We rent delivery aircraft to clinics, island shops and relief teams, whose crews change often and handle them roughly. We want a folding six-rotor cargo drone, 300 a year.

1. It carries 20 kg in our carton, 400 x 360 x 280 mm. The carton hangs in a sling with one steel eye on top: 4 mm thick, 24 mm wide, with a 15 mm hole centred 23 mm above the carton.
2. It lands on a clear pad 3 m across.
3. One person folds it, unfolds it and changes its batteries without tools. Folded, it stands on 1.25 x 1.25 m of van floor under a shelf at 1 m.
4. Two people lift it. With batteries but no parcel it weighs at most 30 kg.
5. Fully loaded, it hovers for 10 minutes with a fifth of the charge left.
6. If one battery fails in flight, the craft still hovers and lands.
7. The parcel is hung with the power off. It is released by remote command, and by hand if that fails. On level ground the carton hangs at least 120 mm clear.
8. A loaded touchdown at 1.5 m/s bends nothing.
9. The supply stays below 60 V, so that our staff need no special training.
10. The pilot's camera looks from the horizon to straight down.
11. It works in full sun, in air of up to 45 °C.
12. It costs no more than 7,000 euros to build, electronics included.

The maker is a small drone workshop that machines metal and sheet, and assembles. It has no autoclave, and it pays for a steel mould only where it needs at least 1,000 of a piece a year.

**Design reasoning**

**What the rotors must lift**

I estimate the craft at 24 kg with batteries, and size the rotors for 46 kg at take-off, which leaves 2 kg for growth. Each rotor then hovers at 46 x 9.81 / 6 = 75 N. I ask 140 N of each at full power, 1.86 times the weight, for gusts and climbing. For landings I take 3 g on the structure.

**Filling a 3 m pad, but not to its edge**

In a ring of six, neighbouring motors stand as far apart as each stands from the centre. The pad would admit motors at 1,000 mm with propellers of about 975 mm, which need some 13% less ideal power. But nobody lands dead centre. I put the motors at 875 mm with propellers of 849 mm. The span is 2,599 mm, which leaves 200 mm on each side, and neighbouring tips pass 26 mm apart.

**Arms that thrust holds straight**

Arms could swing sideways round upright pins, and they would fit the van. But then only the lock would keep an arm straight, and a hurried crew will one day forget a lock. I fold the arms downward, on a level pin 16 mm below the arm's centre line. Thrust then presses the joint's upper faces together.

The joint lies 420 mm from the centre. At full thrust it bears 140 N x 0.455 m = 64 N m. Between the pin and the top of the face that is about 64 / 0.038 = 1.7 kN, or 43 MPa in the 5 mm pin's double shear. A fluted collar on an M48 x 1.5 thread draws the joint tight by hand and holds it against landing shocks. It leaves its thread after about 12 turns, then slides clear.

Folded, the craft is about 1,095 mm across, and the lamps hang 137 mm above the floor. The antenna tips set the height, 891 mm.

**Arms without an autoclave**

One-piece moulded carbon arms would normally need an autoclave and a tool that the maker lacks. I buy straight carbon tube instead: 34 x 30 mm inboard of the joint, 38 x 35 mm outboard. At the root block the inner tube bears 140 x 0.735 = 103 N m on a section of 1,520 mm³, so 68 MPa, which is modest for carbon. The flare at the root is only a PA6-GF30 shell, at 1,800 a year well worth a mould. The joint's sleeves are turned from 7075, bonded and riveted.

Each inner tube sits in an aluminium block between two 3 mm hub plates. Four bolts clamp the block and two 5 mm dowels aim it, because the tip gap depends on that aim. A hub milled from solid would mostly become chips.

**Blades that fold and stay on**

A 65 g blade with its centre of mass 177 mm from the shaft pulls 0.065 x 0.177 x 398² = 1.8 kN at 3,800 rpm. A bolt alone would bend under that. A steel bush, seated 1.5 mm deep in the hub and in a plate above the blade, takes the pull in double shear: 910 N on 56 mm², or 16 MPa. The M5 bolt only clamps. A disc spring gives the blade steady friction, whatever the bolt's torque. The blades are moulded in PA6-GF30, 1,800 of each hand a year.

**Motors, current and the 60 V line**

I estimate 2.6 N m a rotor in hover and 4.8 at full thrust. The direct-drive outrunners are rated 4 N m and peak at 6, so full thrust is for bursts. Two 6901 bearings carry each shaft.

Twelve cells in series reach 50.4 V when full. Fourteen would reach 58.8 V and leave 60 V controllers no room for spikes. Two 15 Ah packs lie in parallel, each with its own 175 A fuse. Hover draws about 125 A, so either pack can bear it alone. With a fifth in reserve, 24 Ah / 125 A gives 11.5 minutes.

The packs slide on T guides onto blind-mate plugs, behind a door with four thumb screws. Pulling a red plug on one side wall switches both packs off. Leads run inside the arms, with two loose turns in each outer tube to pay out the 30 mm that folding takes.

**Hanging a parcel with the power off**

A swinging hook can be opened by its own load. I use a sliding 12 mm bolt that carries the eye square to its travel. A funnel leads the eye up to the bolt's bevel, the eye pushes the bolt aside, and a spring shuts it through the hole. To let go, a servo draws the bolt about 10 mm. Rated 2.4 N m on a 6 mm crank, it pulls 400 N against the 220 N that I allow for a dry bolt under full load. A ring draws the bolt by hand once the parcel is lifted. Four foam-padded feet keep the carton from swinging.

Two 8 x 15 mm bars between the legs carry the latch. At 3 g each bears 294 N; 147 N x 0.15 m = 22 N m on the 150 mm³ left beside a screw hole is 147 MPa. I use 7075 for bars, legs and skids. The legs are 20 mm tube with a 2 mm wall and lean out to a track of 716 mm.

**A camera at the nose**

The ball hangs 207 mm ahead of the centre on rubber dampers, and tilts from 25° up to 90° down. Taking 0.2 kg at 30 mm, reaching 90° a second in 0.05 s needs about 0.006 N m; the pan motor is rated 0.05 and the tilt motor 0.025.

**What 300 a year allows**

The canopy and the camera's shells are needed 300 times each, too few for steel moulds. The canopy is vacuum formed in ASA, which stands sunlight; the camera's shells are printed in nylon powder. The frame's flat plates and walls, all but one, are routed from phenolic laminate, which is cheap and insulates round the battery leads. The upper hub plate would load phenolic to three times what it should see, so I rout it from bought carbon sheet with fibres in four directions. Carbon conducts, and rubber grommets line the holes where leads pass. Lenses, skid tees and antenna clamps pass 1,000 and are moulded.

**Building and mending it**

Motors are finished first and screwed to their pod lids, then pods and arms are built. The arms are laid on the lower hub plate round the power board, and the upper plate closes over them. Bay, latch, legs, camera and canopy follow, then the propellers and, last, the batteries. In service, four screws and a plug free a motor with its lid, and two bolts free a pair of blades.

**Check against the brief**

1. 20 kg: met by estimate, but for the lower hub plate. Rotors and latch suffice. I estimate a peak near 160 MPa in the upper hub plate at one rotor's full thrust, and phenolic laminate should see no more than about 50. That plate is therefore carbon laminate, which bears some 400 MPa, 2.5 times the peak. The lower plate, still phenolic, bears the same 140 x 0.756 / 0.045 = 2.4 kN from an arm; its peak must be worked out, and past 50 MPa it too must be carbon. The carton and eye fit.
2. Pad: met, 2,599 mm.
3. Folding and van: size met, about 1,095 mm across and 891 high. Collars and door need no tools.
4. Mass: 24 kg estimated; to be weighed.
5. Hover: 11.5 minutes estimated; to be tested.
6. One battery lost: 125 A against a 175 A fuse; to be tested in flight. A gust's full thrust would draw some 315 A and could blow that last fuse, so as soon as either pack stops delivering, the flight controller caps the total at 160 A, which still lifts 1.18 times the weight.
7. Parcel: clearance met, 136 mm under the sling, and 129 if the foam feet give until the skid tees touch. Release is to be tested; with the bolt's PTFE film worn through, and the crank's side force and friction added, I estimate 1.8 N m of the servo's 2.4.
8. Touchdown: not shown. I estimate that the legs yield at about 1.9 m/s, but a rivet hole at each bar clamp takes a fifth of the strut's strength where it bends most, which could bring that down to 1.5. And stopping within my 3 g takes at least 1.5² / (2 x 3 x 9.81) = 0.038 m, of which the foam gives 0.007. Both must be worked out before release, the struts thickened and the feet given more travel to suit; then to be drop-tested.
9. Voltage: met, 50.4 V.
10. Camera: missed. It turns from 25° up to 90° down, but with a parcel on, the carton's front edge lies only 7 mm behind the lens's axis and hides nearly half of the view straight down. The nose rails must grow until the carton's lower front edge, 373 mm below the ball's centre, leaves the picture. For a lens that sees 20° to each side of its axis, that takes 373 x tan 20° - 7 = 129 mm. Still to be worked out are the lens's angle, a second fixing for each rail, which now hangs on one bolt, and the craft's balance.
11. Heat: to be tested. The lamps' LEDs come closest, at an estimated 102 °C of their 110. How far the packs warm towards their 60 °C or so must be worked out too.
12. Cost: not costed; to be added up before release. Bought tube, the formed canopy and flat routed plates serve it.

Some weak spots stay open. The vents and the canopy's notches are open for cooling, so this is no craft for rain. A shower caught in flight could still short it and bring it down. So every board, in the bought units too, must be coated with silicone lacquer once soldered, which leaves bare only contacts, optics and the barometer's port. The plugs must be packed with silicone grease, anew at each service. Neither is in the model yet, and all this has yet to be proved under a spray. An arm bends about 8 mm at full thrust and should ring at 17 to 20 Hz, which the rotors pass as they spin up; the shaking there must be measured. Only friction holds the folded blades in the van; they need a strap, still to be designed.

**What holds up the release**

The model that follows doesn't yet have the longer nose rails. They hold up its release, for the brief asks for the view, and so does the spray test, which guards against a crash. So do the sums still owed on the lower hub plate, the touchdown, the packs' heat and the cost.

design.py (build123d, millimetres) builds the pieces and their assembly, and ends with product, the parts list, where each made piece names the folder of its shop programs. Its other words: bodies: what moves as one, the first standing still; joins: how the copies of a body hold; joints: a tree, each at 0 in the pose drawn; stops: copies that meet at the end of a range; couples: gears, screws, belts and cables; followers: pushed along until they touch; springs: their two ends; cables: drawn only; order: each copy with the way it comes from, and how far; show: about six seconds of the product at work; carries: the load of its use; yearly: how many are made in a year; spec: the ratings, loads, sizes and flows of such a product; drives: what moves each axis; tools: tool points with their payload; balances: it walks, flies, swims or balances. Part 1 of 4:

FILE: design.py
"""Six-rotor folding cargo drone. The nose points to -y; an arm's own frame has x outward and z up from its centre line."""

import functools
import math
from bisect import bisect
from itertools import accumulate, product as pairs

from build123d import *


# ---- Layout
ARM_COUNT, ARM_Z, FOLD_R, MOTOR_R = 6, 670, 420, 875
ROTOR_ANGLES = (91, 90, 90, 90, 85, 91)  # each propeller against its arm
CLEAR = {2: 2.4, 2.5: 2.9, 3: 3.4, 4: 4.5, 5: 5.3}  # clearance holes
PITCH = {2: 0.4, 2.5: 0.45, 3: 0.5, 4: 0.7, 5: 0.8}
PRESS = 0.02  # a pressed pin's hole is reamed so much under size
SIDES = (1, -1)

# ---- Hub
HUB_CORNER = 18  # the hub's twelve corners lie this far to each side of the arms
PLATE_T, LOWER_R, UPPER_R = 3, 154, 146.5
ROOT_W, ROOT_H = 62, 42
BLOCK_W, BLOCK_START, BLOCK_END, BLOCK_LIP, LEAD_IN = 54, 100, 140, 1.5, 0.5
ROOT_BOLT_X, ROOT_BOLT_Y = (106, 132), 22
ROOT_BOLTS = [(x, s * ROOT_BOLT_Y) for x in ROOT_BOLT_X for s in SIDES]
ROOT_DOWELS, ROOT_DOWEL_D, ROOT_DOWEL_L = [(sum(ROOT_BOLT_X) / 2, s * ROOT_BOLT_Y) for s in SIDES], 5, 50  # they aim the arm and take its shear
DECK_Z, ROOF_Z = ARM_Z - ROOT_H / 2, ARM_Z + ROOT_H / 2 + PLATE_T
BELLY_Z = DECK_Z - PLATE_T
SPACER_D, SPACER_BORE = 8, 4.4
WINDOW_R, WINDOW_D = 80, 22
FEED_OFFSET, FEED_HOLE = 10, 14  # a pair of leads from each pack through the lower plate
NOSE_LEAD_AT, BAY_LEAD_AT, LEAD_HOLE = (0, -124), (0, -107), 10

# ---- Arm root: a carbon spar carries the arm, and the flare is a shell bonded over it; x, width, height, fullness of its section
SPAR_D, SPAR_BORE, SPAR_SEAT, SPAR_START, SPAR_END = 34, 30, 34.1, BLOCK_START + BLOCK_LIP, 407.5
ROOT_SKIN = [(BLOCK_END, 61, 41.4, 9), (150, 58, 41, 6.5), (165, 50, 40, 4), (182, 44, 39.2, 2.8), (205, 40.4, 38.6, 2.2), (245, 38.2, 38.2, 2), (371, 38, 38, 2)]
ROOT_ROOM = [(BLOCK_END - 1, 57.4, 37.6, 8.5), (150, 54, 37.3, 6), (165, 46.2, 36.9, 3.8), (182, 40.6, 36.4, 2.7), (205, 37.4, 35.9, 2.2), (245, 35.1, 35.1, 2), (295, 34.2, 34.2, 2)]
ROOT_MOUTH_D = 35.5

# ---- Canopy: corners of its facets (x to each side, y, height over the rim)
CANOPY_R, CANOPY_H, CANOPY_DRAFT, CANOPY_WALL, CANOPY_ROUND = 152, 66, 3, 1.6, 2
CANOPY_ROOF = [(37, -80, 89), (62, -76, 84), (98, 12, 79), (70, 75, 83)]
CANOPY_WINGS = [(122, 16, 72), (60, 20, 90), (60, 72, 88), (118, 50, 71), (126, 10, 62), (124, 58, 62), (60, 10, 62), (66, 100, 62)]
CANOPY_SPINE = [(33, 113, 93), (70, 66, 93), (63, -58, 90), (37, -70, 90), (71, -108, 64), (81, 70, 64), (30, 139, 64), (66, 116, 64), (37, -108, 64)]
CANOPY_CROWN = [(26, -77, 95), (40, -10, 99), (26, 50, 97), (29, -82, 82), (72, -10, 82), (50, 120, 80)]
CUSHION_T, CUSHION_W, CUSHION_SQUEEZED = 3, 5, 2
CANOPY_Z = DECK_Z + CUSHION_SQUEEZED
CLEAT_W, CLEAT_L, CLEAT_H, CLEAT_SCREW_X, CLEAT_SCREW_Y = 24, 12, 14, 7, 140

# ---- Fold: profiles are (radius, z), z outward from the joint face
SLEEVE_D, THREAD_D, THREAD_PITCH, FLANGE_D, LEAD_BORE = 42, 48, 1.5, 45.8, 21
FIXED_START, MOVING_END, FLANGE_END, TUBE_SEAT = -49, 85, 21, 27
FIXED_OUT = [(20.5, FIXED_START), (21, -48.5), (21, -18), (22.8, -18), (24, -16.8), (24, -1.2), (22.8, 0), (22.8, 5)]
FIXED_IN = [(17.5, FIXED_START), (SPAR_SEAT / 2, -48.5), (SPAR_SEAT / 2, -12), (15, -12), (10.5, -7.5), (10.5, -1), (11, 0), (11, 5)]
MOVING_OUT = [(22.9, -5), (22.9, 20.5), (22.4, FLANGE_END), (21, FLANGE_END), (21, 84.5), (20.5, MOVING_END)]
MOVING_IN = [(10.5, -5), (10.5, 11), (17, 17.5), (17, TUBE_SEAT), (19.1, TUBE_SEAT), (19.1, 84.5), (19.6, MOVING_END)]
RING_GROOVE_Z, RING_GROOVE_W, RING_GROOVE_D = 23, 2.2, 39.7
HINGE_DROP, HINGE_D, HINGE_L, EAR_R, EAR_ROUND = 16, 5, 26, 5, 4
TONGUE_W, SLOT_W, SLOT_DEPTH, STEP_DEPTH, STEP_DROP = 9.9, 10.1, 5.3, 8.5, 4
STOP_DROP, STOP_RELIEF = 23, 3  # a flat keeps the folded arm's tongue off the thread
RIVET_D, RIVET_HOLE, FIXED_RIVET_Z, MOVING_RIVET_Z = 4, 4.1, -42, 79
COLLAR_OUT = [(26.5, -19), (27.5, -18), (27.5, -14.5), (26.8, -13.8), (26.8, 20), (24, 26), (23, 27)]
COLLAR_IN = [(24.5, -19), (24, -18.5), (24, -4), (24.2, -4), (24.2, 0.5), (23, 0.5), (23, FLANGE_END), (21.6, FLANGE_END), (21.1, 21.5), (21.1, 27)]
FLUTES, FLUTE_D, FLUTE_ROOT_R, FLUTE_START = 14, 8, 25.6, -13.5
COLLAR_TURNS, RIVET_HEAD_R = 20, 3.5
COLLAR_SLIDE = MOVING_RIVET_Z - RIVET_HEAD_R - COLLAR_OUT[-1][1]  # the rivets' heads keep it on the arm
TUBE_D, TUBE_WALL = 38, 1.5

# ---- Pod: x outward from the motor's axis
POD_W, POD_FLOOR, POD_TOP, POD_IN, POD_OUT = 54, 20, 45, -58, 42
PANEL_X, PANEL_Z, PANEL_DEPTH, PANEL_R = (-36, 28), (26, 41), 1, 25  # the housing has a sunk panel in each side
CLAMP_D, CLAMP_BORE, CLAMP_IN, NECK_W = 43, 38.05, -42, 26
LUG_W, LUG_BOTTOM, LUG_OUT, FOOT_W, FOOT_T, SLIT_W = 12, -37, 27, 24, 2.5, 2
CLAMP_SCREWS_X, CLAMP_SCREW_Z, BAND_SLITS_X, BAND_SLIT_W = (-33, -7, 19), -27.5, (-20, 6), 1
POCKET_WALL, POCKET_FLOOR, POCKET_R, BOSS_R = 3, 23, 4.5, 4.5
LID_T, LID_LEG, LID_SCREW_X, LID_SCREW_Y, LID_SCREW_Z = 3, 25, -52, 22.5, 41  # its leg covers the housing's end, so that no screw lies under the motor
LID_SCREWS, LID_SEAT_X, LID_STEP_Z = [(LID_SCREW_X, s * LID_SCREW_Y) for s in SIDES], POD_OUT - LID_T, POD_TOP + LID_T - LID_LEG - 0.5
PLUG_SLOT_X, PLUG_SLOT, PHASE_X = 26.5, (12, 23, 4.5), -36.5  # beyond the tube's end, so that the pod slides on unwired
KEY_SCREW_X, LENS_SCREW_X, TUBE_END = 13, 37, 20
KEY_SEAT, KEY_HOLE = (45.2, 8), 3.2  # a flat rib on each side takes these screws
CAP_L, CAP_HUMP_W, CAP_TOP, CAP_SCREW_Z, CAP_ROOM = 20, 38, 56, 25, (36, 22, 17.5)
TUBE_L = MOTOR_R + TUBE_END - FOLD_R - TUBE_SEAT
LENS_OUT = [(18.3, -9), (18.76, -8.4), (18.85, 0), (21, 0), (20.9, 2.5), (18.5, 3.5), (17.5, 13), (13.5, 18), (0, 19.5)]
LENS_IN = [(16.85, -9), (16.6, 1.5), (15.6, 1.5), (15.2, 12), (12.3, 15.8), (0, 17.2)]
LENS_ROUND = 2  # the corners inside the dome
LENS_RIBS, LENS_RIB, LENS_TAB = 12, [(20.6, 2, 0.9), (19.4, 10, 0.7), (17, 13, 0.6)], (16, 31, 2.4)
LAMP_D, LAMP_T, LAMP_PADS = 33, 1.6, [(-1.9, -9), (1.9, -9)]

# ---- Motor: profiles are (radius, height over the arm's centre line)
LID_TOP = POD_TOP + LID_T
BEARING, BEARING_Z = (12, 24, 6), (48.5, 66)  # 6901
SEAT_R = (BEARING[1] - 0.01) / 2
BEARING_FLOAT = 0.2  # the upper bearing stops on the spacer, short of its shoulder, so that the shaft's screw never clamps the balls
UPPER_SEAT_Z = BEARING_Z[1] - BEARING_FLOAT
BASE_OUT = [(14.45, 45.5), (14.95, 46), (14.95, LID_TOP), (28, LID_TOP), (28, 54), (25.95, 54), (25.95, 68.5), (25.45, 69), (15, 69), (15, 71.5), (14.5, 72)]
BASE_IN = [(12.5, 45.5), (SEAT_R, 46), (SEAT_R, 54.5), (10.5, 54.5), (10.5, UPPER_SEAT_Z), (SEAT_R, UPPER_SEAT_Z), (SEAT_R, 71.6), (12.4, 72)]
BASE_PILOT_D, BASE_BOLT_R, BASE_LIGHTENING_R, BASE_LIGHTENING_D = 30, 19.5, 20, 8
SHAFT_OUT = [(7.4, 46), (7.7, 46.3), (7.7, 48.5), (6, 48.5), (6, 72.5), (5.99, 73), (5.99, 82.5), (5.5, 83)]
SHAFT_TAP_DEPTH, SHAFT_SPACER_D, SHIM_T = 12, 15.4, 1
SHAFT_KEY, SHAFT_KEY_DEPTH, SHAFT_KEY_HOLE = 5, 5, 7  # a hexagon key holds the shaft while its screw is turned
STATOR_D, STATOR_BORE, STATOR_Z, STATOR_H, STATOR_SLOTS, COIL_H = 84, 52, 54, 15, 36, 3
MAGNET_BORE, MAGNET_BACK, MAGNET_D, MAGNET_Z, MAGNET_H, POLES = 85, 88, 91.96, 53, 17, 42
BELL_D, BELL_TOP, COVER_T, COVER_D, SPIGOT_D, SPIGOT_TOP = 95, 80, 1.5, 93, 20, 83.5
BELL_OUT = [(47, 50.6), (47.5, 51.1), (47.5, 79), (46.5, BELL_TOP), (9.98, BELL_TOP), (9.98, 83), (9.5, SPIGOT_TOP)]
BELL_IN = [(46.4, 50.6), (46, 51), (46, 70), (44.5, 70), (44.5, 73), (6, 73), (6, SPIGOT_TOP)]
FAN_FLOOR, FAN_IN_R, FAN_OUT_R, VENTS, VENT_W = 76.5, 20, 42.5, 16, 13
BELL_WINDOWS, BELL_WINDOW_R, BELL_WINDOW_D = 8, 31, 16
PROP_BOLT_R = 15

# ---- Propeller
PIVOT_R, HUB_DISC_D, HUB_DISC_H, HUB_BAR_W, HUB_BAR_T, HUB_BLOCK, HUB_RECESS_H = 33, 42, 9, 24, 3.5, (32, 12), 7
GRIP_T, GRIP_W, GRIP_END, WASHER_T, WASHER_D, BLADE_HOLE = 6.5, 28, 27, 0.5, 20, 10.2
PIVOT_HOLES = [(s * PIVOT_R, 0) for s in SIDES]
BUSH_SEAT_D, BUSH_SEAT_DEPTH, BUSH_PLAY, BUSH_LEAD_IN = 10, 1.5, 0.04, 0.3  # the bush stands in a bored seat of the hub and one of its plate, and carries the blade's pull
DISC_D, DISC_BORE, DISC_T, DISC_FREE, DISC_FITTED = 20, 10.2, 0.5, 1.15, 0.7  # disc spring DIN 2093 C 20 under the blade's lower washer; it keeps the blade's friction
STOP_BLOCK_GAP = 0.2  # the plate clears the hub's stop block, so that the bolts clamp only the bushes
GRIP_RIM_T = 4.5  # beside the washers' seat
GRIP_CORES, GRIP_CORE_W = [(16.5, 0, 16), (14, 5.8, 15), (14, -5.8, 15)], 2.6  # cored from below, outboard of the eye, which stays solid
TOP_PLATE_T, TOP_PLATE_W, TOP_PLATE_WAIST = 3, 21, 13
HUB_Z = BELL_TOP + COVER_T
BAR_TOP = HUB_Z + HUB_DISC_H + HUB_BAR_T
GRIP_GAP = DISC_FITTED + GRIP_T + 2 * WASHER_T
GRIP_Z, STOP_BLOCK_H = DISC_FITTED + WASHER_T + GRIP_T / 2, GRIP_GAP - STOP_BLOCK_GAP
BUSH_D, BUSH_L = BUSH_SEAT_D - BUSH_PLAY, GRIP_GAP + 2 * BUSH_SEAT_DEPTH
# x from the pivot, leading edge y and z, trailing edge y and z, thickness
BLADE = [(12, 9, 0, -9, 0, 4.6), (27, 13.5, 1, -15, -1.5, 5.2), (60, 19, 4, -27, -7, 5.6), (102, 23, 5.5, -33, -9.5, 5.2), (150, 20.5, 3.5, -27, -9, 4.4),
         (217, 17, -0.5, -21, -9, 3.5), (317, 13, -6, -15.5, -10, 2.5), (368, 10, -9.5, -12.5, -12, 2), (391.5, 6, -11.5, -10, -13, 1.6)]
BLADE_CAMBER, BLADE_EDGE, BLADE_SWING = 0.04, 0.7, 114
FULL_RPM, FULL_THRUST = 3800, 140  # newtons a rotor; 46 kg hovers at 2800 rpm

# ---- Legs: a leg's own z runs up its strut from the skid's centre line
TRACK, LEG_Y, LEAN, LEG_D, LEG_WALL, SKID_L = 716, 66, 21.5, 20, 2, 666
SKID_CHAMFER = 0.5  # both ends, inside and out
FOAM_D, FOAM_L, FOAM_END, FOAM_BORE, FOAM_ROUND = 40, 185, 335, 18.8, 6
SKID_Z = FOAM_D / 2
FITTING_D, FITTING_BORE, TEE_L, TEE_H, STRUT_START, TEE_BOLT_Z = 26, 20.2, 44, 46, 12, 34
LEG_L = (BELLY_Z - SKID_Z) / math.cos(math.radians(LEAN))
SOCKET_L, SOCKET_SOLID, SOCKET_BOLT_DROP, SOCKET_SCREW_Y, SOCKET_TAP_DEPTH = 44, 17, 32, 7, 10
STRUT_L = LEG_L - SOCKET_SOLID - STRUT_START - 0.6  # short of the socket's floor, so that its bolt always passes
SOCKET_X = TRACK / 2 - LEG_L * math.sin(math.radians(LEAN))
BAR_W, BAR_H, BAR_Z, BAR_OVERHANG = 8, 15, 466, 6
STRUT_CLAMP_H, STRUT_CLAMP_REACH, STRUT_CLAMP_EAR = 12, 20, 3
STRUT_CLAMP_Z = (BAR_Z + STRUT_CLAMP_REACH * math.sin(math.radians(LEAN)) - SKID_Z) / math.cos(math.radians(LEAN))
BAR_BOLT_X = TRACK / 2 - STRUT_CLAMP_Z * math.sin(math.radians(LEAN)) - STRUT_CLAMP_REACH * math.cos(math.radians(LEAN))

# ---- Battery bay: its posts hang on four of the root bolts
TRAY_Z = BAR_Z + BAR_H / 2
FLOOR_Z = TRAY_Z + PLATE_T
TRAY_OUTLINE = [(94, 120), (106, 96), (147, 77), (147, 55), (104, 26)]
TRAY_SCREWS_X = (99, 138)
POST_X = ROOT_BOLT_X[1] * math.cos(math.radians(60)) + ROOT_BOLT_Y * math.sin(math.radians(60))
POST_Y = ROOT_BOLT_X[1] * math.sin(math.radians(60)) - ROOT_BOLT_Y * math.cos(math.radians(60))
POST_W, POST_DEEP, POST_H = 10, 15, BELLY_Z - FLOOR_Z
WALL_T, WALL_H, SIDE_SCREW_Z, END_SCREW_Z = 2, POST_H - 1, 50, 62
BAY_X, BAY_Y, BAY_Z = POST_X + POST_W / 2, POST_Y - POST_W / 2 + POST_DEEP, FLOOR_Z + POST_H / 2
SIDE_SCREW_Y = BAY_Y - POST_W / 2
SLOT_FIELD, VENT_SLOT_W, VENT_SLOT_RISE, VENT_SLOTS = (12, 64, -68, 6), 7, 21, 5  # end walls: from and to in x and in height
BATTERY, BATTERY_X, BATTERY_Y, TERMINAL = (76, 200, 125), 39, 9, (40, 28, 22)
GUIDE_HEAD, GUIDE_NECK, GUIDE_H, GUIDE_L, GUIDE_SCREWS_Y, GUIDE_PLAY = 30, 18, 6, 170, (-78, 0, 78), 0.3  # each pack slides on a T
DOCK, DOCK_FLANGE, DOCK_SCREW_X, DOCK_Y, DOCK_Z, POLE_X = (36, 26, 42), (54, 6), 22, 65, 614, 4.5
DOOR_PAD, DOOR_PAD_R, DOOR_PAD_Z = (56, 20, 6), 4, 589
LINK_Y, LINK_Z, LINK_PLUG, LINK_SCREW_Z = 87, 586, (14, 22, 20), 18
RADIO, RADIO_Z, RADIO_SCREWS = (56, 44, 20), 600, (23, 17)  # in the open air behind the camera

# ---- Cargo latch: a sprung bolt that the parcel's eye pushes back, and that a servo or a hand draws
RAIL_W, RAIL_H, RAIL_T, RAIL_Y, RAIL_SCREW_X = 50, 30, 3, (-112, 74), 11
RAIL_TOP = BAR_Z - BAR_H / 2
LATCH_Z, LATCH_D, SHANK_D, LATCH_PLAY, LATCH_TRAVEL = 443, 12, 8, 0.08, 11
LATCH_COAT = 0.02  # a baked PTFE film on head, bevel and shank keeps the bolt sliding without grease; it is turned under size for it
LATCH_TIP, LATCH_SHOULDER, LATCH_TAIL, LATCH_LAND, LATCH_BEVEL = 4.75, -12, -50, 2, 40
SPRING_D, SPRING_WIRE, SPRING_COILS, SPRING_FITTED, SPRING_FREE = 11, 0.8, 6, 20, 30
FORK_W, FORK_H, FORK_TAIL_H, FORK_Y, FORK_SLOT, FUNNEL_H, FUNNEL_ANGLE = 43, 31, 22, (-37, 14), (26.5, 6.5), 11.5, 30
FORK_SCREWS = [(s * 15, y) for y in (-18, 9.5) for s in SIDES]
CRANK_Y, CRANK_R, CRANK_SWING, CRANK_PIN_D, WRIST_PIN_D, WRIST_PINS_Y = -72, 6, 135, 5, 3, (-41, -47)
LINK_T, LINK_H, LINK_STEM, LINK_WINDOW_Z, LINK_TAB_Y, LINK_TAB_L, PULL_Y, PULL_D, PULL_HOLE = 3, 23, 8, (-3.5, 9), -80, 8, -130, 26, 20
SERVO_CASE, SERVO_WINDOW, SERVO_OFFSET, SERVO_TAB_T = (40, 20), (41, 21, 2.2), -10, 2.5
SERVO_HOLES = [(SERVO_OFFSET + s * 24, t * 5) for s in SIDES for t in SIDES]  # standard servo, 48 x 10
CARTON, CARTON_TOP, SLING_W, SLING_T, EYE_D, EYE_HOLE, EYE_T = (360, 400, 280), 418, 100, 1.5, 24, 15, 4
SWAY_X, SWAY_D, SWAY_FOOT_D, SWAY_BORE, SWAY_HEAD_T, SWAY_PAD_T, SWAY_PAD_SQUEEZED = 75, 12, 28, 8, 10, 8, 5.5  # four padded feet keep the carton from swinging
SWAY_H = RAIL_TOP - CARTON_TOP - SWAY_PAD_SQUEEZED

# ---- Camera
CAMERA_Y, BALL_Z, BALL_D, BALL_FLAT, BALL_SPLIT, BALL_WALL = -207, 511, 68, 28, 15, 2
NOSE_X = ROOT_BOLT_X[1] * math.cos(math.radians(60)) - ROOT_BOLT_Y * math.sin(math.radians(60))
NOSE_Y = -ROOT_BOLT_X[1] * math.sin(math.radians(60)) - ROOT_BOLT_Y * math.cos(math.radians(60))
NOSE_T, NOSE_DROP, NOSE_SCREWS_Y = 8, 13, (-168, -194)
NOSE_OUTLINE = [(8, 0), (-9, 0), (-21, -NOSE_DROP), (-78, -NOSE_DROP), (-78, -19), (-74, -23), (-6, -23), (8, -12)]
CAMERA_PLATE_T, CAMERA_POST, DAMPER_R, DAMPER_D, DAMPER_H, POST_SCREW_PITCH = 2.5, (15, 6, 40), 31, 12, 16, 10
CAMERA_TOP_OUTLINE = [(52, 46), (52, 6), (36, -6), (36, -28), (46, -38), (35, -49), (24, -38)]
CAMERA_EAR_HOLES, CAMERA_EAR_HOLE_D = [(s * 36, -39) for s in SIDES], 4
STACK_W, STACK_CORNER, STACK_HOLE = 64, 7, 9
TOP_PLATE_Z = BELLY_Z - NOSE_DROP
MIDDLE_PLATE_Z = TOP_PLATE_Z - CAMERA_POST[2] - CAMERA_PLATE_T
GIMBAL_PLATE_Z = MIDDLE_PLATE_Z - DAMPER_H - CAMERA_PLATE_T
SHROUD_H, PAN_MOTOR, TILT_MOTOR, MOTOR_HOLE_R = 14, (35, 18, 7), (28, 13, 6), 8  # motors: diameter, length, hollow shaft
YOKE_IN, YOKE_T, YOKE_W, YOKE_TOP_T, YOKE_DISC_D = 29, 8, 26, 7, 42
YOKE_TOP = GIMBAL_PLATE_Z - PAN_MOTOR[1] - BALL_Z
IDLER, BALL_SCREW_Z, WINDOW_GLASS = (4, 9, 4), 20, (18, 1.5)  # bearing 684
IDLER_SEAT = IDLER[1] + 0.03  # bonded
BALL_ACCESS_D = 5  # the cap's upper screw goes in through the yoke's arm
SHROUD_BORE = PAN_MOTOR[0] + 12
PAN_RANGE, TILT_RANGE, OVERRUN = (-150, 150), (-25, 90), 5  # end stops beyond each range keep the unpowered gimbal from winding up its leads
PAN_STOP_R, PAN_STOP_H, PAN_STOP_ARC = 18.3, 8, 180 - PAN_RANGE[1] - OVERRUN  # a lug on the yoke meets a rib in the shroud
TILT_STOP_R, TILT_STOP_D, TILT_STOP_L, TILT_GROOVE_W, TILT_GROOVE_DEPTH = 10, 5, 3, 6, 2.5  # a peg on the yoke runs in a groove of the ball's cap

# ---- Antennas
MAST_R, MAST_ARMS, MAST_L, MAST_RING_D, MAST_TOP, MAST_TOWER, MAST_SCREW_Y, MAST_EAR_T, MAST_GAP = 292, (4, 5), 36, 44, 44, (25, 23), 29, 4, 1
MAST_LEAD_Z, MAST_LEAD_D, JACK_W = MAST_TOP - 9, 5, 9
SMA_D, SMA_PITCH = 6.35, 25.4 / 36  # SMA, 1/4-36
WHIP_H, STUB_DROP, STUB_L, STUB_ANGLES = 175, 28, 100, (180, 205)

# ---- Power board and avionics
BOARD_R, BOARD_T, BOARD_Z, BOARD_POST_R, FEED_PAD_D = 60, 2, DECK_Z + 6, 56, 7
BOARD_POST_ANGLES = (30, 150, 210, 330)
SOCKET_PIN_R, SOCKET_PIN_Y, SOCKET_PIN_D, XT90 = 42, 5.5, 4.6, (22, 21, 10)
AUX_PADS = [(s * 4, y) for s in SIDES for y in (56, 51)]
HATCH_R = BOARD_R + 1.5  # the board lifts out through the upper plate
FC_OUTLINE, FC_POSTS, FC_POST_H, FC_SIZE = [(27, 46), (38, 28), (72, 23)], (67, 18), 12, (44, 84, 16)
RECEIVER_D, RECEIVER_H, REGULATOR_R = 50, 16, 98
SENSE_PADS = [(s * 1.25, -58) for s in SIDES]


# ======== Helpers

def polar(r, angle):
    return r * math.cos(math.radians(angle)), r * math.sin(math.radians(angle))


def spun(points, angle):
    """Points of the plane, turned about the origin."""
    c, s = polar(1, angle)
    return [(x * c - y * s, x * s + y * c) for x, y in points]


def four(x, y):
    return [(s * x, t * y) for t in SIDES for s in SIDES]


def facing(point, way):
    """A place whose z points that way."""
    return Location(Plane(origin=point, z_dir=way))


def outline(points, plane=Plane.XY, corner=0):
    """A closed outline as a sketch, with its corners rounded."""
    area = sum(a[0] * b[1] - b[0] * a[1] for a, b in zip(points, [*points[1:], points[0]]))
    with BuildSketch(plane) as sketch:
        Polygon(*(points if area > 0 else points[::-1]), align=None)
        if corner:
            fillet(sketch.vertices(), corner)
    return sketch.sketch


def half_section(outside, inside=None):
    """What a turned piece is revolved from."""
    inside = inside or [(0, outside[0][1]), (0, outside[-1][1])]
    return outline([*outside, *inside[::-1]], Plane.XZ)


def mirrored(points):
    """The right half of an outline, completed to the left."""
    return [*points, *[(-x, y) for x, y in points[::-1]]]


def hub_corners(r):
    return [polar(r, 60 * k + s * HUB_CORNER) for k in range(ARM_COUNT) for s in (-1, 1)]


def hexagon(apothem):
    return [polar(apothem / math.cos(math.radians(30)), 30 + 60 * k) for k in range(6)]


def evenly(rows, count):
    """Rows at even steps of x, on curves through the given ones that never overshoot them."""
    rates = [[(v - u) / (b[0] - a[0]) for u, v in zip(a, b)] for a, b in zip(rows, rows[1:])]
    slopes = [rates[0], *([2 * p * q / (p + q) if p * q > 0 else 0 for p, q in zip(a, b)] for a, b in zip(rates, rates[1:])), rates[-1]]
    out = []
    for i in range(count):
        x = rows[0][0] + (rows[-1][0] - rows[0][0]) * i / (count - 1)
        k = min(bisect([r[0] for r in rows], x), len(rows) - 1) - 1
        h = rows[k + 1][0] - rows[k][0]
        t = (x - rows[k][0]) / h
        out.append([(1 + 2 * t) * (1 - t) ** 2 * a + t * (1 - t) ** 2 * h * p + t * t * (3 - 2 * t) * b + t * t * (t - 1) * h * q
                    for a, b, p, q in zip(rows[k], rows[k + 1], slopes[k], slopes[k + 1])])
    return out


def oval(x, width, height, fullness):
    """A section across X, from a circle (fullness 2) to nearly square; full ones lean in from the parting by their draft."""
    lean, edges = min(fullness - 2, 1) * math.tan(math.radians(1.5)) * height / 2, []
    for high in (height / 2, -height / 2):
        turns = [k * math.pi / 400 for k in range(401)]
        rise = [abs(math.sin(t)) ** (2 / fullness) if 0 < k < 400 else 0 for k, t in enumerate(turns)]
        fine = [Vector(x, (width / 2 - lean * r) * math.copysign(abs(math.cos(t)) ** (2 / fullness), math.cos(t)), high * r) for t, r in zip(turns, rise)]
        run = [0, *accumulate((b - a).length for a, b in zip(fine, fine[1:]))]
        spots = [(bisect(run, s := run[-1] * k / 20) - 1, s) for k in range(1, 20)]
        points = [fine[0], *(fine[i] + (fine[i + 1] - fine[i]) * ((s - run[i]) / (run[i + 1] - run[i])) for i, s in spots), fine[-1]]
        ways = [Vector(0, -lean, way * high).normalized() * (run[-1] / 20) for way in SIDES]
        edges.append(Edge.make_spline(points, ways, parameters=list(range(21)), scale=False))
    return Wire(edges)


UP = (Align.CENTER, Align.CENTER, Align.MIN)
DOWN = (Align.CENTER, Align.CENTER, Align.MAX)
CUT = Mode.SUBTRACT


# ======== Hub

ALL_ROOT_BOLTS = [p for k in range(ARM_COUNT) for p in spun(ROOT_BOLTS, 60 * k)]
LEG_BOLTS = [(x, y + s * SOCKET_SCREW_Y) for x, y in four(SOCKET_X, LEG_Y) for s in SIDES]
ALL_ROOT_DOWELS = [p for k in range(ARM_COUNT) for p in spun(ROOT_DOWELS, 60 * k)]
DOCK_SCREWS = [(s * BATTERY_X + t * DOCK_SCREW_X, DOCK_Y) for s in SIDES for t in SIDES]
FEEDS, WINDOWS = four(FEED_OFFSET, FEED_OFFSET), [polar(WINDOW_R, 60 * k) for k in range(ARM_COUNT)]
BOARD_POSTS = [polar(BOARD_POST_R, a) for a in BOARD_POST_ANGLES]
LOWER_HOLES = {CLEAR[4]: ALL_ROOT_BOLTS + LEG_BOLTS + DOCK_SCREWS, ROOT_DOWEL_D: ALL_ROOT_DOWELS, CLEAR[3]: BOARD_POSTS + four(CLEAT_SCREW_X, CLEAT_SCREW_Y),
               FEED_HOLE: FEEDS, LEAD_HOLE: [NOSE_LEAD_AT, BAY_LEAD_AT]}
UPPER_HOLES = {CLEAR[4]: ALL_ROOT_BOLTS + LEG_BOLTS, ROOT_DOWEL_D: ALL_ROOT_DOWELS, CLEAR[3]: four(*FC_POSTS), LEAD_HOLE: [NOSE_LEAD_AT], WINDOW_D: WINDOWS}


def make_lower_plate():
    with BuildPart() as part:
        extrude(outline(hub_corners(LOWER_R), corner=4), PLATE_T)
        for d, places in LOWER_HOLES.items():
            with Locations(places):
                Hole(d / 2)
    return part.part


def make_upper_plate():
    with BuildPart() as part:
        extrude(outline(hub_corners(UPPER_R), corner=4), PLATE_T)
        extrude(outline(hexagon(HATCH_R), corner=6), PLATE_T, mode=CUT)
        with BuildSketch():  # the canopy's cleats pass here
            with Locations([(0, s * UPPER_R) for s in SIDES]):
                RectangleRounded(CLEAT_W + 4, 2 * (CLEAT_L + 2), 4)
        extrude(amount=PLATE_T, mode=CUT)
        for d, places in UPPER_HOLES.items():
            with Locations(places):
                Hole(d / 2)
    return part.part


def make_spacer():
    with BuildPart() as part:
        Cylinder(SPACER_D / 2, ROOT_H, align=UP)
        Hole(SPACER_BORE / 2)
    return part.part


def make_root_block():
    """The spar's socket, clamped solid between the hub plates."""
    seat = SPAR_SEAT / 2
    bore = [(SPAR_BORE / 2, BLOCK_START), (SPAR_BORE / 2, SPAR_START), (seat, SPAR_START), (seat, BLOCK_END - LEAD_IN), (seat + LEAD_IN, BLOCK_END)]
    with BuildPart() as part:
        with Locations(((BLOCK_START + BLOCK_END) / 2, 0)):
            Box(BLOCK_END - BLOCK_START, BLOCK_W, ROOT_H)
        revolve(outline([(BLOCK_START, 0), *[(x, r) for r, x in bore], (BLOCK_END, 0)]), Axis.X, mode=CUT)
        with Locations(ROOT_BOLTS):
            Hole(CLEAR[4] / 2)
        with Locations(ROOT_DOWELS):
            Hole(ROOT_DOWEL_D / 2)
    return part.part


@functools.cache
def root_skin():
    """The outside of an arm root, from its block to the fold's sleeve."""
    return Solid.make_loft([oval(*row) for row in evenly(ROOT_SKIN, 30)])


@functools.cache
def root_rooms():
    """Its hollow, which narrows from each end to the seat on the spar."""
    waist_x, waist_d = ROOT_ROOM[-1][:2]
    return (Solid.make_loft([oval(*row) for row in evenly(ROOT_ROOM, 30)]),
            Solid.make_cone(waist_d / 2 - 0.05, ROOT_MOUTH_D / 2, ROOT_SKIN[-1][0] + 1 - waist_x, Plane.YZ.offset(waist_x)))


def make_arm_root():
    with BuildPart() as part:
        add(root_skin())
        for room in root_rooms():
            add(room, mode=CUT)
    return part.part


def canopy_form(wall):
    """The canopy's facets as one solid: its inside, or with the wall its outside."""
    lean, inset = math.tan(math.radians(CANOPY_DRAFT)), CANOPY_WALL + CANOPY_ROUND
    both = lambda points: [(s * x, y, z) for x, y, z in points for s in SIDES]
    drum = [(x, y, z) for z in (-10, CANOPY_H) for x, y in hub_corners(CANOPY_R - inset - z * lean)]
    hulls = [ConvexPolyhedron([(x, y, z - inset + 1) for x, y, z in points], mode=Mode.PRIVATE).clean().solid()
             for points in (drum + both(CANOPY_ROOF), both(CANOPY_WINGS), both(CANOPY_SPINE), both(CANOPY_CROWN))]
    first, *others = [hull.offset_3d([], CANOPY_ROUND + wall, kind=Kind.ARC) for hull in hulls]
    return first.fuse(*others)


NOTCH_W, NOTCH_H = ROOT_W + 2, ARM_Z + ROOT_H / 2 + 1 - CANOPY_Z
CANOPY_INSIDE_Y = (CANOPY_R - CANOPY_WALL - CANOPY_ROUND) * math.cos(math.radians(30 - HUB_CORNER)) + CANOPY_ROUND


def make_canopy():
    with BuildPart() as part:
        add(canopy_form(CANOPY_WALL))
        add(canopy_form(0), mode=CUT)
        split(bisect_by=Plane.XY)
        with PolarLocations(CANOPY_R, ARM_COUNT):
            Box(40, NOTCH_W, 2 * NOTCH_H, mode=CUT)
    return part.part


def cleat_section():
    """It stands on the lower plate, steps over the cushion and leans with the skirt."""
    face, step, lean = CANOPY_INSIDE_Y - CLEAT_SCREW_Y - 0.25, CUSHION_T + 0.5, math.tan(math.radians(CANOPY_DRAFT))
    skirt = [(face - (z - CUSHION_SQUEEZED) * lean, z) for z in (step, CLEAT_H)]
    return [(face - CLEAT_L, 0), (face - 2.2, 0), (face - 2.2, step), *skirt, (face - CLEAT_L, CLEAT_H)]


def make_canopy_cleat():
    """Bonded inside the skirt; its origin lies between its two screws."""
    with BuildPart() as part:
        extrude(outline(cleat_section(), Plane.YZ), CLEAT_W / 2, both=True)
        with Locations([(s * CLEAT_SCREW_X, 0) for s in SIDES]):
            Hole(1.5)
    return part.part


def make_rim_cushion():
    """Foam that keeps the canopy's rim from rattling. It seals nothing: cooling air passes round the roots."""
    def edge(r):
        corner = polar(r, HUB_CORNER)
        return spun([(corner[0], NOTCH_W / 2), corner], -30)
    lower = [*edge(LOWER_R - 0.5), *edge(LOWER_R - 0.5 - CUSHION_W)[::-1]]
    with BuildPart() as part:
        extrude(outline([*lower[:2], *[(x, -y) for x, y in (lower[1], lower[0], lower[3], lower[2])], *lower[2:]]), CUSHION_T)
    return part.part


def make_power_board():
    with BuildPart() as part:
        extrude(outline(hexagon(BOARD_R)), BOARD_T)
        with Locations(BOARD_POSTS):
            Hole(1.6)
        with Locations(FEEDS):
            Hole(FEED_PAD_D / 2)
        with PolarLocations(SOCKET_PIN_R, ARM_COUNT), Locations([(0, s * SOCKET_PIN_Y) for s in SIDES]):
            Hole(SOCKET_PIN_D / 2)
        with Locations(AUX_PADS):
            Hole(0.75)
        with Locations(SENSE_PADS):
            Hole(0.4)
    return part.part


def make_controller_plate():
    with BuildPart() as part:
        extrude(outline(mirrored([*FC_OUTLINE, *[(x, -y) for x, y in FC_OUTLINE[::-1]]]), corner=4), PLATE_T)
        with Locations(four(*FC_POSTS)):
            Hole(CLEAR[3] / 2)
    return part.part


# ======== Fold: z runs outward along the arm, y is up

HINGE_AXIS = Plane(origin=(0, -HINGE_DROP, 0), z_dir=(1, 0, 0))


def make_fixed_sleeve():
    with BuildPart() as part:
        revolve(half_section(FIXED_OUT, FIXED_IN), Axis.Z)
        with BuildSketch(Plane.YZ) as spare:  # all beyond the joint face but the ears
            Rectangle(2 * THREAD_D, 2 * EAR_R, align=(Align.CENTER, Align.MIN))
            with Locations((-HINGE_DROP, 0)):
                RectangleRounded(2 * EAR_R, 2 * EAR_R, EAR_ROUND, mode=CUT)
        extrude(amount=THREAD_D, both=True, mode=CUT)
        with Locations((0, -HINGE_DROP, -SLOT_DEPTH)):
            Box(SLOT_W, 2 * HINGE_DROP, 20, align=UP, mode=CUT)
        with Locations((0, -STOP_DROP - 1, -SLOT_DEPTH - STOP_RELIEF)):
            Box(THREAD_D, 2, 20, align=UP, mode=CUT)
        with Locations(HINGE_AXIS):
            Hole((HINGE_D - PRESS) / 2)
        with Locations(Plane(origin=(0, 0, FIXED_RIVET_Z), z_dir=(0, 1, 0))):
            Hole(RIVET_HOLE / 2)
    return part.part


def make_moving_sleeve():
    top, bottom = EAR_R - HINGE_DROP, -HINGE_DROP - SLOT_DEPTH  # the tongue's flat underside stops the arm at 90 degrees
    with BuildPart() as part:
        revolve(half_section(MOVING_OUT, MOVING_IN), Axis.Z)
        with Locations((0, 0, RING_GROOVE_Z)):
            add(revolve(outline([(RING_GROOVE_D / 2, 0), (SLEEVE_D, 0), (SLEEVE_D, RING_GROOVE_W), (RING_GROOVE_D / 2, RING_GROOVE_W)], Plane.XZ), Axis.Z, mode=Mode.PRIVATE), mode=CUT)
        Box(THREAD_D, THREAD_D, 2 * EAR_R, align=DOWN, mode=CUT)
        with Locations((0, -STEP_DROP - THREAD_D / 2, 0)):
            Box(THREAD_D, THREAD_D, STEP_DEPTH, align=UP, mode=CUT)
        with BuildSketch(Plane.YZ) as tongue:
            with Locations(((top + bottom) / 2, -EAR_R)):
                Rectangle(top - bottom, EAR_R + STEP_DEPTH, align=(Align.CENTER, Align.MIN))
            fillet(tongue.vertices().group_by(Axis.Y)[0], EAR_R)
        extrude(amount=TONGUE_W / 2, both=True)
        with Locations(HINGE_AXIS):
            Hole((HINGE_D + 0.05) / 2)
        with Locations(Plane(origin=(0, 0, MOVING_RIVET_Z), z_dir=(0, 1, 0))):
            Hole(RIVET_HOLE / 2)
    return part.part


def make_lock_collar():
    with BuildPart() as part:
        revolve(half_section(COLLAR_OUT, COLLAR_IN), Axis.Z)
        with BuildSketch(Plane.XY.offset(FLUTE_START)):
            with PolarLocations(FLUTE_ROOT_R + FLUTE_D / 2, FLUTES):
                Circle(FLUTE_D / 2)
        extrude(amount=COLLAR_OUT[-1][1] - FLUTE_START, mode=CUT)
    return part.part


# ======== Pod

def pod_section(bore=CLAMP_BORE):
    """The extruded section: controller housing, tube clamp, lugs and foot."""
    with BuildSketch(Plane.YZ) as sketch:
        with Locations((0, (POD_FLOOR + POD_TOP) / 2)):
            Rectangle(POD_W, POD_TOP - POD_FLOOR)
        fillet(sketch.vertices().group_by(Axis.Y)[0], 2)
        Circle(CLAMP_D / 2)
        Rectangle(*KEY_SEAT)
        Rectangle(NECK_W, POD_FLOOR, align=(Align.CENTER, Align.MIN))
        Rectangle(LUG_W, -LUG_BOTTOM, align=(Align.CENTER, Align.MAX))
        with Locations((0, LUG_BOTTOM)):
            Rectangle(FOOT_W, FOOT_T, align=(Align.CENTER, Align.MIN))
        Circle(bore / 2, mode=CUT)
    return sketch.sketch


def pod_pocket():
    """The controller's room, open toward the capacitor cap, with a boss at each lid screw."""
    wide, narrow = POD_W / 2 - POCKET_WALL, LID_SCREW_Y - BOSS_R
    inner, end = LID_SCREW_X + BOSS_R + 3, LID_SEAT_X - POCKET_WALL
    half = [(POD_IN - 12, narrow), (inner, narrow), (inner + 9, wide), (end - 16, wide), (end - 7, narrow), (end, narrow)]
    return outline([*half, *[(x, -y) for x, y in half[::-1]]], Plane.XY.offset(POCKET_FLOOR), POCKET_R)


def plug_slot():
    with BuildSketch(Plane.XY.offset(POCKET_FLOOR)) as sketch:
        with Locations((PLUG_SLOT_X, 0)):
            RectangleRounded(*PLUG_SLOT)
    return sketch.sketch


def make_pod_body():
    with BuildPart() as part:
        extrude(pod_section().moved(Pos(POD_IN, 0, 0)), POD_OUT - POD_IN, dir=(1, 0, 0))
        Box(2 * (POD_OUT - POD_IN), SLIT_W, -LUG_BOTTOM, align=DOWN, mode=CUT)
        with Locations((POD_OUT, 0, LID_STEP_Z)):
            Box(2 * LID_T, POD_W, LID_LEG, align=UP, mode=CUT)
        with Locations((POD_IN, 0, POD_FLOOR)):
            Box(2 * (CLAMP_IN - POD_IN), POD_W, 60, align=DOWN, mode=CUT)
        with Locations((POD_OUT, 0, -CLAMP_D / 2 + 0.5)):
            Box(2 * (POD_OUT - LUG_OUT), POD_W, 20, align=DOWN, mode=CUT)
        with Locations([(x, 0, 0) for x in BAND_SLITS_X]):
            Box(BAND_SLIT_W, POD_W, 40, align=DOWN, mode=CUT)
        extrude(pod_pocket(), POD_TOP, mode=CUT)
        extrude(plug_slot(), -POCKET_FLOOR, mode=CUT)
        with BuildSketch(Plane.XY.offset(PANEL_Z[0])):
            with Locations([(sum(PANEL_X) / 2, s * (POD_W / 2 - PANEL_DEPTH + PANEL_R)) for s in SIDES]):
                SlotCenterToCenter(PANEL_X[1] - PANEL_X[0], 2 * PANEL_R)
        extrude(amount=PANEL_Z[1] - PANEL_Z[0], mode=CUT)
        with Locations([(x, y, POD_TOP) for x, y in LID_SCREWS]):
            Hole(1.5, 8)
        with Locations([facing((x, y, z), (s, 0, 0)) for x, z, s in ((POD_IN, CAP_SCREW_Z, -1), (LID_SEAT_X, LID_SCREW_Z, 1)) for _, y in LID_SCREWS]):
            Hole(1.5, 8)
        with Locations([facing((x, 0, CLAMP_SCREW_Z), (0, 1, 0)) for x in CLAMP_SCREWS_X]):
            Hole(CLEAR[3] / 2)
        with Locations([facing((x, 0, 0), (0, 1, 0)) for x in (KEY_SCREW_X, LENS_SCREW_X)]):
            Hole(1.5)
    return part.part


MOTOR_SCREWS = [polar(BASE_BOLT_R, 45 + 90 * k) for k in range(4)]
PROP_SCREWS = [polar(PROP_BOLT_R, 45 + 90 * k) for k in range(4)]


def make_pod_lid():
    with BuildPart() as part:
        section = [(POD_IN, 0), (LID_SEAT_X, 0), (LID_SEAT_X, LID_T - LID_LEG), (POD_OUT, LID_T - LID_LEG), (POD_OUT, LID_T), (POD_IN, LID_T)]
        extrude(outline(section, Plane.XZ), POD_W / 2, both=True)
        with Locations((PHASE_X, 0)):
            Hole(LEAD_HOLE / 2)
        Hole((BASE_PILOT_D + 0.2) / 2)
        with Locations(MOTOR_SCREWS):
            Hole(CLEAR[4] / 2)
        with Locations(LID_SCREWS + [facing((POD_OUT, y, LID_SCREW_Z - POD_TOP), (1, 0, 0)) for _, y in LID_SCREWS]):
            Hole(CLEAR[3] / 2)
    return part.part

def cap_outline():
    shoulder, waist = LID_TOP - 3, LID_TOP + 1
    with BuildSketch() as sketch:
        add(outline(mirrored([(POD_W / 2, POD_FLOOR), (POD_W / 2, shoulder), (CAP_HUMP_W / 2 + 2, waist), (CAP_HUMP_W / 2 - 1, CAP_TOP)])))
        fillet([v for v in sketch.vertices() if abs(v.Y - waist) > 0.1], 2)
        fillet([v for v in sketch.vertices() if abs(v.Y - waist) < 0.1], 7)
    return sketch.sketch


def cap_room():
    with BuildSketch() as sketch:
        with Locations((0, (POCKET_FLOOR + POD_TOP) / 2)):
            RectangleRounded(*CAP_ROOM[:2], POCKET_R)
    return sketch.sketch


def make_capacitor_cap():
    """z runs outward along the arm from the face that meets the pod."""
    with BuildPart() as part:
        extrude(cap_outline(), -CAP_L)
        extrude(cap_room(), -CAP_ROOM[2], mode=CUT)
        with Locations([(y, CAP_SCREW_Z) for _, y in LID_SCREWS]):
            Hole(CLEAR[3] / 2)
    return part.part


def lens_blank():
    """As moulded; z runs outward from the pod's end face."""
    width, reach, thick = LENS_TAB
    with BuildPart() as part:
        revolve(half_section(LENS_OUT, LENS_IN), Axis.Z)
        fillet([edge for edge in part.edges().filter_by(GeomType.CIRCLE) if (round(edge.radius, 1), round(edge.arc_center.Z, 1)) in LENS_IN[-3:-1]], LENS_ROUND)
        rib = loft([outline([(16.5, -w), (r, -w), (r, w), (16.5, w)], Plane.XY.offset(z)) for r, z, w in LENS_RIB], ruled=True, mode=Mode.PRIVATE)
        with PolarLocations(0, LENS_RIBS):
            add(rib)
        with BuildSketch():
            with Locations((0, -(reach + 17.5) / 2)):
                RectangleRounded(width, reach - 17.5, 3)
        extrude(amount=thick)
    return part.part


def make_lens():
    with BuildPart() as part:
        add(lens_blank())
        with Locations(facing((0, 0, LENS_SCREW_X - POD_OUT), (1, 0, 0))):
            Hole(CLEAR[3] / 2)
    return part.part


def make_lamp_board():
    with BuildPart() as part:
        Cylinder(LAMP_D / 2, LAMP_T, align=UP)
        with Locations(LAMP_PADS):
            Hole(0.5)
    return part.part


# ======== Motor and propeller

def make_motor_base():
    with BuildPart() as part:
        revolve(half_section(BASE_OUT, BASE_IN), Axis.Z)
        with Locations([facing((x, y, LID_TOP), (0, 0, -1)) for x, y in MOTOR_SCREWS]):
            Hole(2, 10)
        with PolarLocations(BASE_LIGHTENING_R, 4):
            Hole(BASE_LIGHTENING_D / 2)
    return part.part


def make_motor_shaft():
    with BuildPart() as part:
        revolve(half_section(SHAFT_OUT), Axis.Z)
        with Locations((0, 0, SHAFT_OUT[-1][1])):
            Hole(2.5, SHAFT_TAP_DEPTH)
        with Locations(facing((0, 0, SHAFT_OUT[0][1]), (0, 0, -1))):
            Hole(SHAFT_KEY / 2, SHAFT_KEY_HOLE)
        with BuildSketch(Plane.XY.offset(SHAFT_OUT[0][1])):
            RegularPolygon(SHAFT_KEY / 2, 6, major_radius=False)
        extrude(amount=SHAFT_KEY_DEPTH, mode=CUT)
    return part.part


SHAFT_SPACER_L = BEARING_Z[1] - BEARING_Z[0] - BEARING[2]


def make_bearing_spacer():
    with BuildPart() as part:
        Cylinder(SHAFT_SPACER_D / 2, SHAFT_SPACER_L, align=UP)
        Hole((BEARING[0] + 0.2) / 2)
    return part.part


def make_bell_shim():
    with BuildPart() as part:
        Cylinder(SHAFT_SPACER_D / 2, SHIM_T, align=UP)
        Hole((BEARING[0] + 0.3) / 2)
    return part.part


def make_motor_bell():
    with BuildPart() as part:
        revolve(half_section(BELL_OUT, BELL_IN), Axis.Z)
        with BuildSketch(Plane.XY.offset(FAN_FLOOR)):  # air is flung out between web and cover
            Circle(FAN_OUT_R)
            Circle(FAN_IN_R, mode=CUT)
            with PolarLocations(BELL_D / 2 - 3, VENTS):
                Rectangle(14, VENT_W)
        extrude(amount=BELL_TOP - FAN_FLOOR, mode=CUT)
        with PolarLocations(BELL_WINDOW_R, BELL_WINDOWS):
            Hole(BELL_WINDOW_D / 2)
        with Locations(PROP_SCREWS):
            Hole(2)
    return part.part


def make_bell_cover():
    with BuildPart() as part:
        Cylinder(COVER_D / 2, COVER_T, align=UP)
        Hole((SPIGOT_D + 0.2) / 2)
        with Locations(PROP_SCREWS):
            Hole(CLEAR[4] / 2)
    return part.part


def hub_outline():
    with BuildSketch() as sketch:
        SlotCenterToCenter(2 * PIVOT_R, HUB_BAR_W)
        Circle(HUB_DISC_D / 2)
        fillet([v for v in sketch.vertices() if abs(v.X) < HUB_DISC_D / 2 - 1], 8)
    return sketch.sketch


def make_propeller_hub():
    with BuildPart() as part:
        Cylinder(HUB_DISC_D / 2, HUB_DISC_H, align=UP)
        extrude(hub_outline().moved(Pos(0, 0, HUB_DISC_H)), HUB_BAR_T)
        with BuildSketch(Plane.XY.offset(HUB_DISC_H + HUB_BAR_T)):
            RectangleRounded(*HUB_BLOCK, 3)
        extrude(amount=STOP_BLOCK_H)
        Cylinder(SPIGOT_D / 2, HUB_RECESS_H, align=UP, mode=CUT)
        with Locations(PROP_SCREWS):
            Hole(CLEAR[4] / 2)
        with Locations(PIVOT_HOLES):
            Hole(CLEAR[5] / 2)
            with Locations((0, 0, HUB_DISC_H + HUB_BAR_T)):
                Cylinder(BUSH_SEAT_D / 2, BUSH_SEAT_DEPTH, align=DOWN, mode=CUT)
    return part.part


def make_hub_plate():
    with BuildPart() as part:
        with BuildSketch() as sketch:
            SlotCenterToCenter(2 * PIVOT_R, TOP_PLATE_W)
            with Locations([(0, s * (TOP_PLATE_WAIST + 16) / 2) for s in SIDES]):
                SlotOverall(44, 16, mode=CUT)
            fillet([v for v in sketch.vertices() if abs(v.X) < 25 and abs(v.Y) > TOP_PLATE_W / 2 - 0.1], 3)
        extrude(amount=TOP_PLATE_T)
        with Locations(PIVOT_HOLES):
            Hole(CLEAR[5] / 2)
            Cylinder(BUSH_SEAT_D / 2, BUSH_SEAT_DEPTH, align=UP, mode=CUT)
    return part.part


def make_blade_bush():
    with BuildPart() as part:
        Cylinder(BUSH_D / 2, BUSH_L, align=UP)
        chamfer(part.edges().filter_by(GeomType.CIRCLE), BUSH_LEAD_IN)
        Hole(CLEAR[5] / 2)
    return part.part


def make_disc_spring():
    """As fitted, with its rim on the hub."""
    with BuildPart() as part:
        revolve(half_section([(DISC_D / 2, 0), (DISC_D / 2, DISC_T)], [(DISC_BORE / 2, DISC_FITTED - DISC_T), (DISC_BORE / 2, DISC_FITTED)]), Axis.Z)
    return part.part


def airfoil(x, nose_y, nose_z, tail_y, tail_z, thickness):
    """One section of a blade: a cambered four-digit profile with a blunt trailing edge, thickened upright so that it draws from its mould."""
    chord, upper, lower = nose_y - tail_y, [], []
    for k in range(13):
        s = 1 - math.cos(math.pi * k / 24)
        half = 5 * thickness * (0.2969 * math.sqrt(s) - 0.126 * s - 0.3516 * s**2 + 0.2843 * s**3 - 0.1036 * s**4) + BLADE_EDGE / 2 * s
        z = nose_z + (tail_z - nose_z) * s + 4 * BLADE_CAMBER * chord * s * (1 - s)
        upper.append((x, nose_y - chord * s, z + half))
        lower.append((x, nose_y - chord * s, z - half))
    skin = Edge.make_spline(upper[::-1] + lower[1:], parameters=list(range(25)))
    ends = [skin.param_at_point(p) for p in (upper[-1], upper[3], lower[3], lower[-1])]
    return Wire([*(skin.trim(a, b) for a, b in zip(ends, ends[1:])), Edge.make_line(lower[-1], upper[-1])])


BLADE_ROWS = evenly(BLADE, 28)


@functools.cache
def make_blade_ccw():
    with BuildPart() as part:
        for width, thick, end, radius in ((GRIP_W, GRIP_RIM_T, GRIP_END, 1), (WASHER_D, GRIP_T, GRIP_END - 1.5, 0.6)):
            with BuildSketch():
                with Locations(((end - width / 2) / 2, 0)):
                    SlotOverall(end + width / 2, width)
            extrude(amount=thick / 2, both=True)
            fillet([edge for edge in part.edges().filter_by(Plane.XY) if abs(edge.center().Z) > thick / 2 - 0.1], radius)
        add(Solid.make_loft([airfoil(*row) for row in BLADE_ROWS]))
        Hole(BLADE_HOLE / 2)
        for x, y, length in GRIP_CORES:
            with BuildSketch(Plane.XY.offset(-GRIP_T)):
                with Locations((x, y)):
                    SlotOverall(length, GRIP_CORE_W)
            extrude(amount=GRIP_T, taper=1, mode=CUT)
    return part.part


def make_blade_cw():
    with BuildPart() as part:
        add(mirror(make_blade_ccw(), Plane.XZ, mode=Mode.PRIVATE))
    return part.part


# ======== Legs: x points outboard, y along the skid, z up the strut

def make_leg_socket():
    """Its origin is the middle of the slanted face that meets the hub."""
    top = Plane.XY.rotated((0, LEAN, 0))
    with BuildPart() as part:
        with Locations((0, 0, -SOCKET_L)):
            Cylinder(FITTING_D / 2, 2 * SOCKET_L, align=UP)
            Cylinder(FITTING_BORE / 2, SOCKET_L - SOCKET_SOLID, align=UP, mode=CUT)
        chamfer(part.edges().group_by(Axis.Z)[0], 0.5)
        split(bisect_by=top, keep=Keep.BOTTOM)
        with Locations(top), Locations([(0, s * SOCKET_SCREW_Y) for s in SIDES]):
            Hole(2, SOCKET_TAP_DEPTH)
            with Locations((0, 0, -SOCKET_TAP_DEPTH)):  # the tapping drill's point
                Cone(0, 1.65, 1, align=DOWN, mode=CUT)
        with Locations(facing((0, 0, -SOCKET_BOLT_DROP), (0, 1, 0))):
            Hole(RIVET_HOLE / 2)
    return part.part


STRUT_BOLTS_Z = (TEE_BOLT_Z - STRUT_START, LEG_L - SOCKET_BOLT_DROP - STRUT_START)


def make_strut():
    with BuildPart() as part:
        Cylinder(LEG_D / 2, STRUT_L, align=UP)
        Hole(LEG_D / 2 - LEG_WALL)
        with Locations([facing((0, 0, z), (0, 1, 0)) for z in STRUT_BOLTS_Z]):
            Hole(RIVET_HOLE / 2)
        with Locations(facing((0, 0, STRUT_CLAMP_Z - STRUT_START), (1, 0, 0))):
            Cylinder(RIVET_HOLE / 2, LEG_D, align=UP, mode=CUT)
    return part.part


def make_skid():
    with BuildPart() as part:
        with BuildSketch(Plane.XZ):
            Circle(LEG_D / 2)
            Circle(LEG_D / 2 - LEG_WALL, mode=CUT)
        extrude(amount=SKID_L / 2, both=True)
        chamfer(part.faces().filter_by(Axis.Y).edges(), SKID_CHAMFER)
        with Locations([facing((0, s * LEG_Y, 0), (1, 0, 0)) for s in SIDES]):
            Cylinder(RIVET_HOLE / 2, LEG_D, align=UP, mode=CUT)
    return part.part


def tee_skin():
    with BuildPart() as part:
        Cylinder(FITTING_D / 2, TEE_L, rotation=(90, 0, 0))
        Cylinder(FITTING_D / 2 - 0.2, TEE_H, align=UP)
    return part.part


def make_skid_tee():
    with BuildPart() as part:
        add(tee_skin())
        with Locations(Plane.XZ):
            Hole(FITTING_BORE / 2)
        with Locations((0, 0, STRUT_START)):
            Cylinder(FITTING_BORE / 2, TEE_H, align=UP, mode=CUT)
            Cone(0, FITTING_BORE / 2, 0.3 * FITTING_BORE, align=DOWN, mode=CUT)
        Cylinder(LEG_D / 2 - 2, TEE_H, align=UP, mode=CUT)
        with Locations(facing((0, 0, TEE_BOLT_Z), (0, 1, 0))):
            Hole(RIVET_HOLE / 2)
        with Locations(facing((0, 0, 0), (1, 0, 0))):
            Cylinder(RIVET_HOLE / 2, FITTING_D, align=UP, mode=CUT)
    return part.part


def make_foam_foot():
    with BuildPart() as part:
        Cylinder(FOAM_D / 2, FOAM_L, align=UP)
        fillet(part.edges().filter_by(GeomType.CIRCLE), FOAM_ROUND)
        Hole(FOAM_BORE / 2)
    return part.part


CLAMP_SLOT_W, STRUT_CLAMP_L = BAR_W + 0.2, STRUT_CLAMP_REACH + 6


def strut_clamp_outline():
    with BuildSketch() as sketch:
        Circle(FITTING_D / 2)
        Rectangle(STRUT_CLAMP_L, CLAMP_SLOT_W + 2 * STRUT_CLAMP_EAR, align=(Align.MAX, Align.CENTER))
        fillet([v for v in sketch.vertices() if -FITTING_D / 2 < v.X < 0], 4.5)
    return sketch.sketch


def make_strut_clamp():
    with BuildPart() as part:
        extrude(strut_clamp_outline(), STRUT_CLAMP_H / 2, both=True)
        Hole(FITTING_BORE / 2)
        Box(STRUT_CLAMP_L, CLAMP_SLOT_W, STRUT_CLAMP_H, align=(Align.MAX, Align.CENTER, Align.CENTER), mode=CUT)
        with Locations(facing((-STRUT_CLAMP_REACH, 0, 0), (0, 1, 0))):
            Hole(RIVET_HOLE / 2)
        with Locations(facing((0, 0, 0), (1, 0, 0))):
            Cylinder(RIVET_HOLE / 2, FITTING_D, align=UP, mode=CUT)
    return part.part


BAR_TAPS_X = [s * x for x in (RAIL_SCREW_X, SWAY_X, *TRAY_SCREWS_X) for s in SIDES]


def make_cross_bar():
    with BuildPart() as part:
        Box(2 * (BAR_BOLT_X + BAR_OVERHANG), BAR_W, BAR_H)
        with Locations([(x, 0) for x in BAR_TAPS_X]):
            Hole(2)
        with Locations([facing((s * BAR_BOLT_X, 0, 0), (0, 1, 0)) for s in SIDES]):
            Hole(RIVET_HOLE / 2)
    return part.part


# ======== Battery bay

GUIDE_SCREWS = [(s * BATTERY_X, y) for s in SIDES for y in GUIDE_SCREWS_Y]
TRAY_SCREWS = [p for x in TRAY_SCREWS_X for p in four(x, LEG_Y)]


def make_tray():
    with BuildPart() as part:
        extrude(outline(mirrored([*TRAY_OUTLINE, *[(x, -y) for x, y in TRAY_OUTLINE[::-1]]]), corner=6), PLATE_T)
        with Locations(TRAY_SCREWS + GUIDE_SCREWS + four(POST_X, POST_Y)):
            Hole(CLEAR[4] / 2)
        with Locations(BAY_LEAD_AT):
            Hole(LEAD_HOLE / 2)
    return part.part


def make_pack_guide():
    """Its rear end is the pack's stop."""
    with BuildPart() as part:
        Box(GUIDE_NECK, GUIDE_L, GUIDE_H / 2, align=UP)
        with Locations((0, 0, GUIDE_H)):
            Box(GUIDE_HEAD, GUIDE_L, GUIDE_H / 2, align=DOWN)
        with Locations([(0, y) for y in GUIDE_SCREWS_Y]):
            Hole(2)
    return part.part
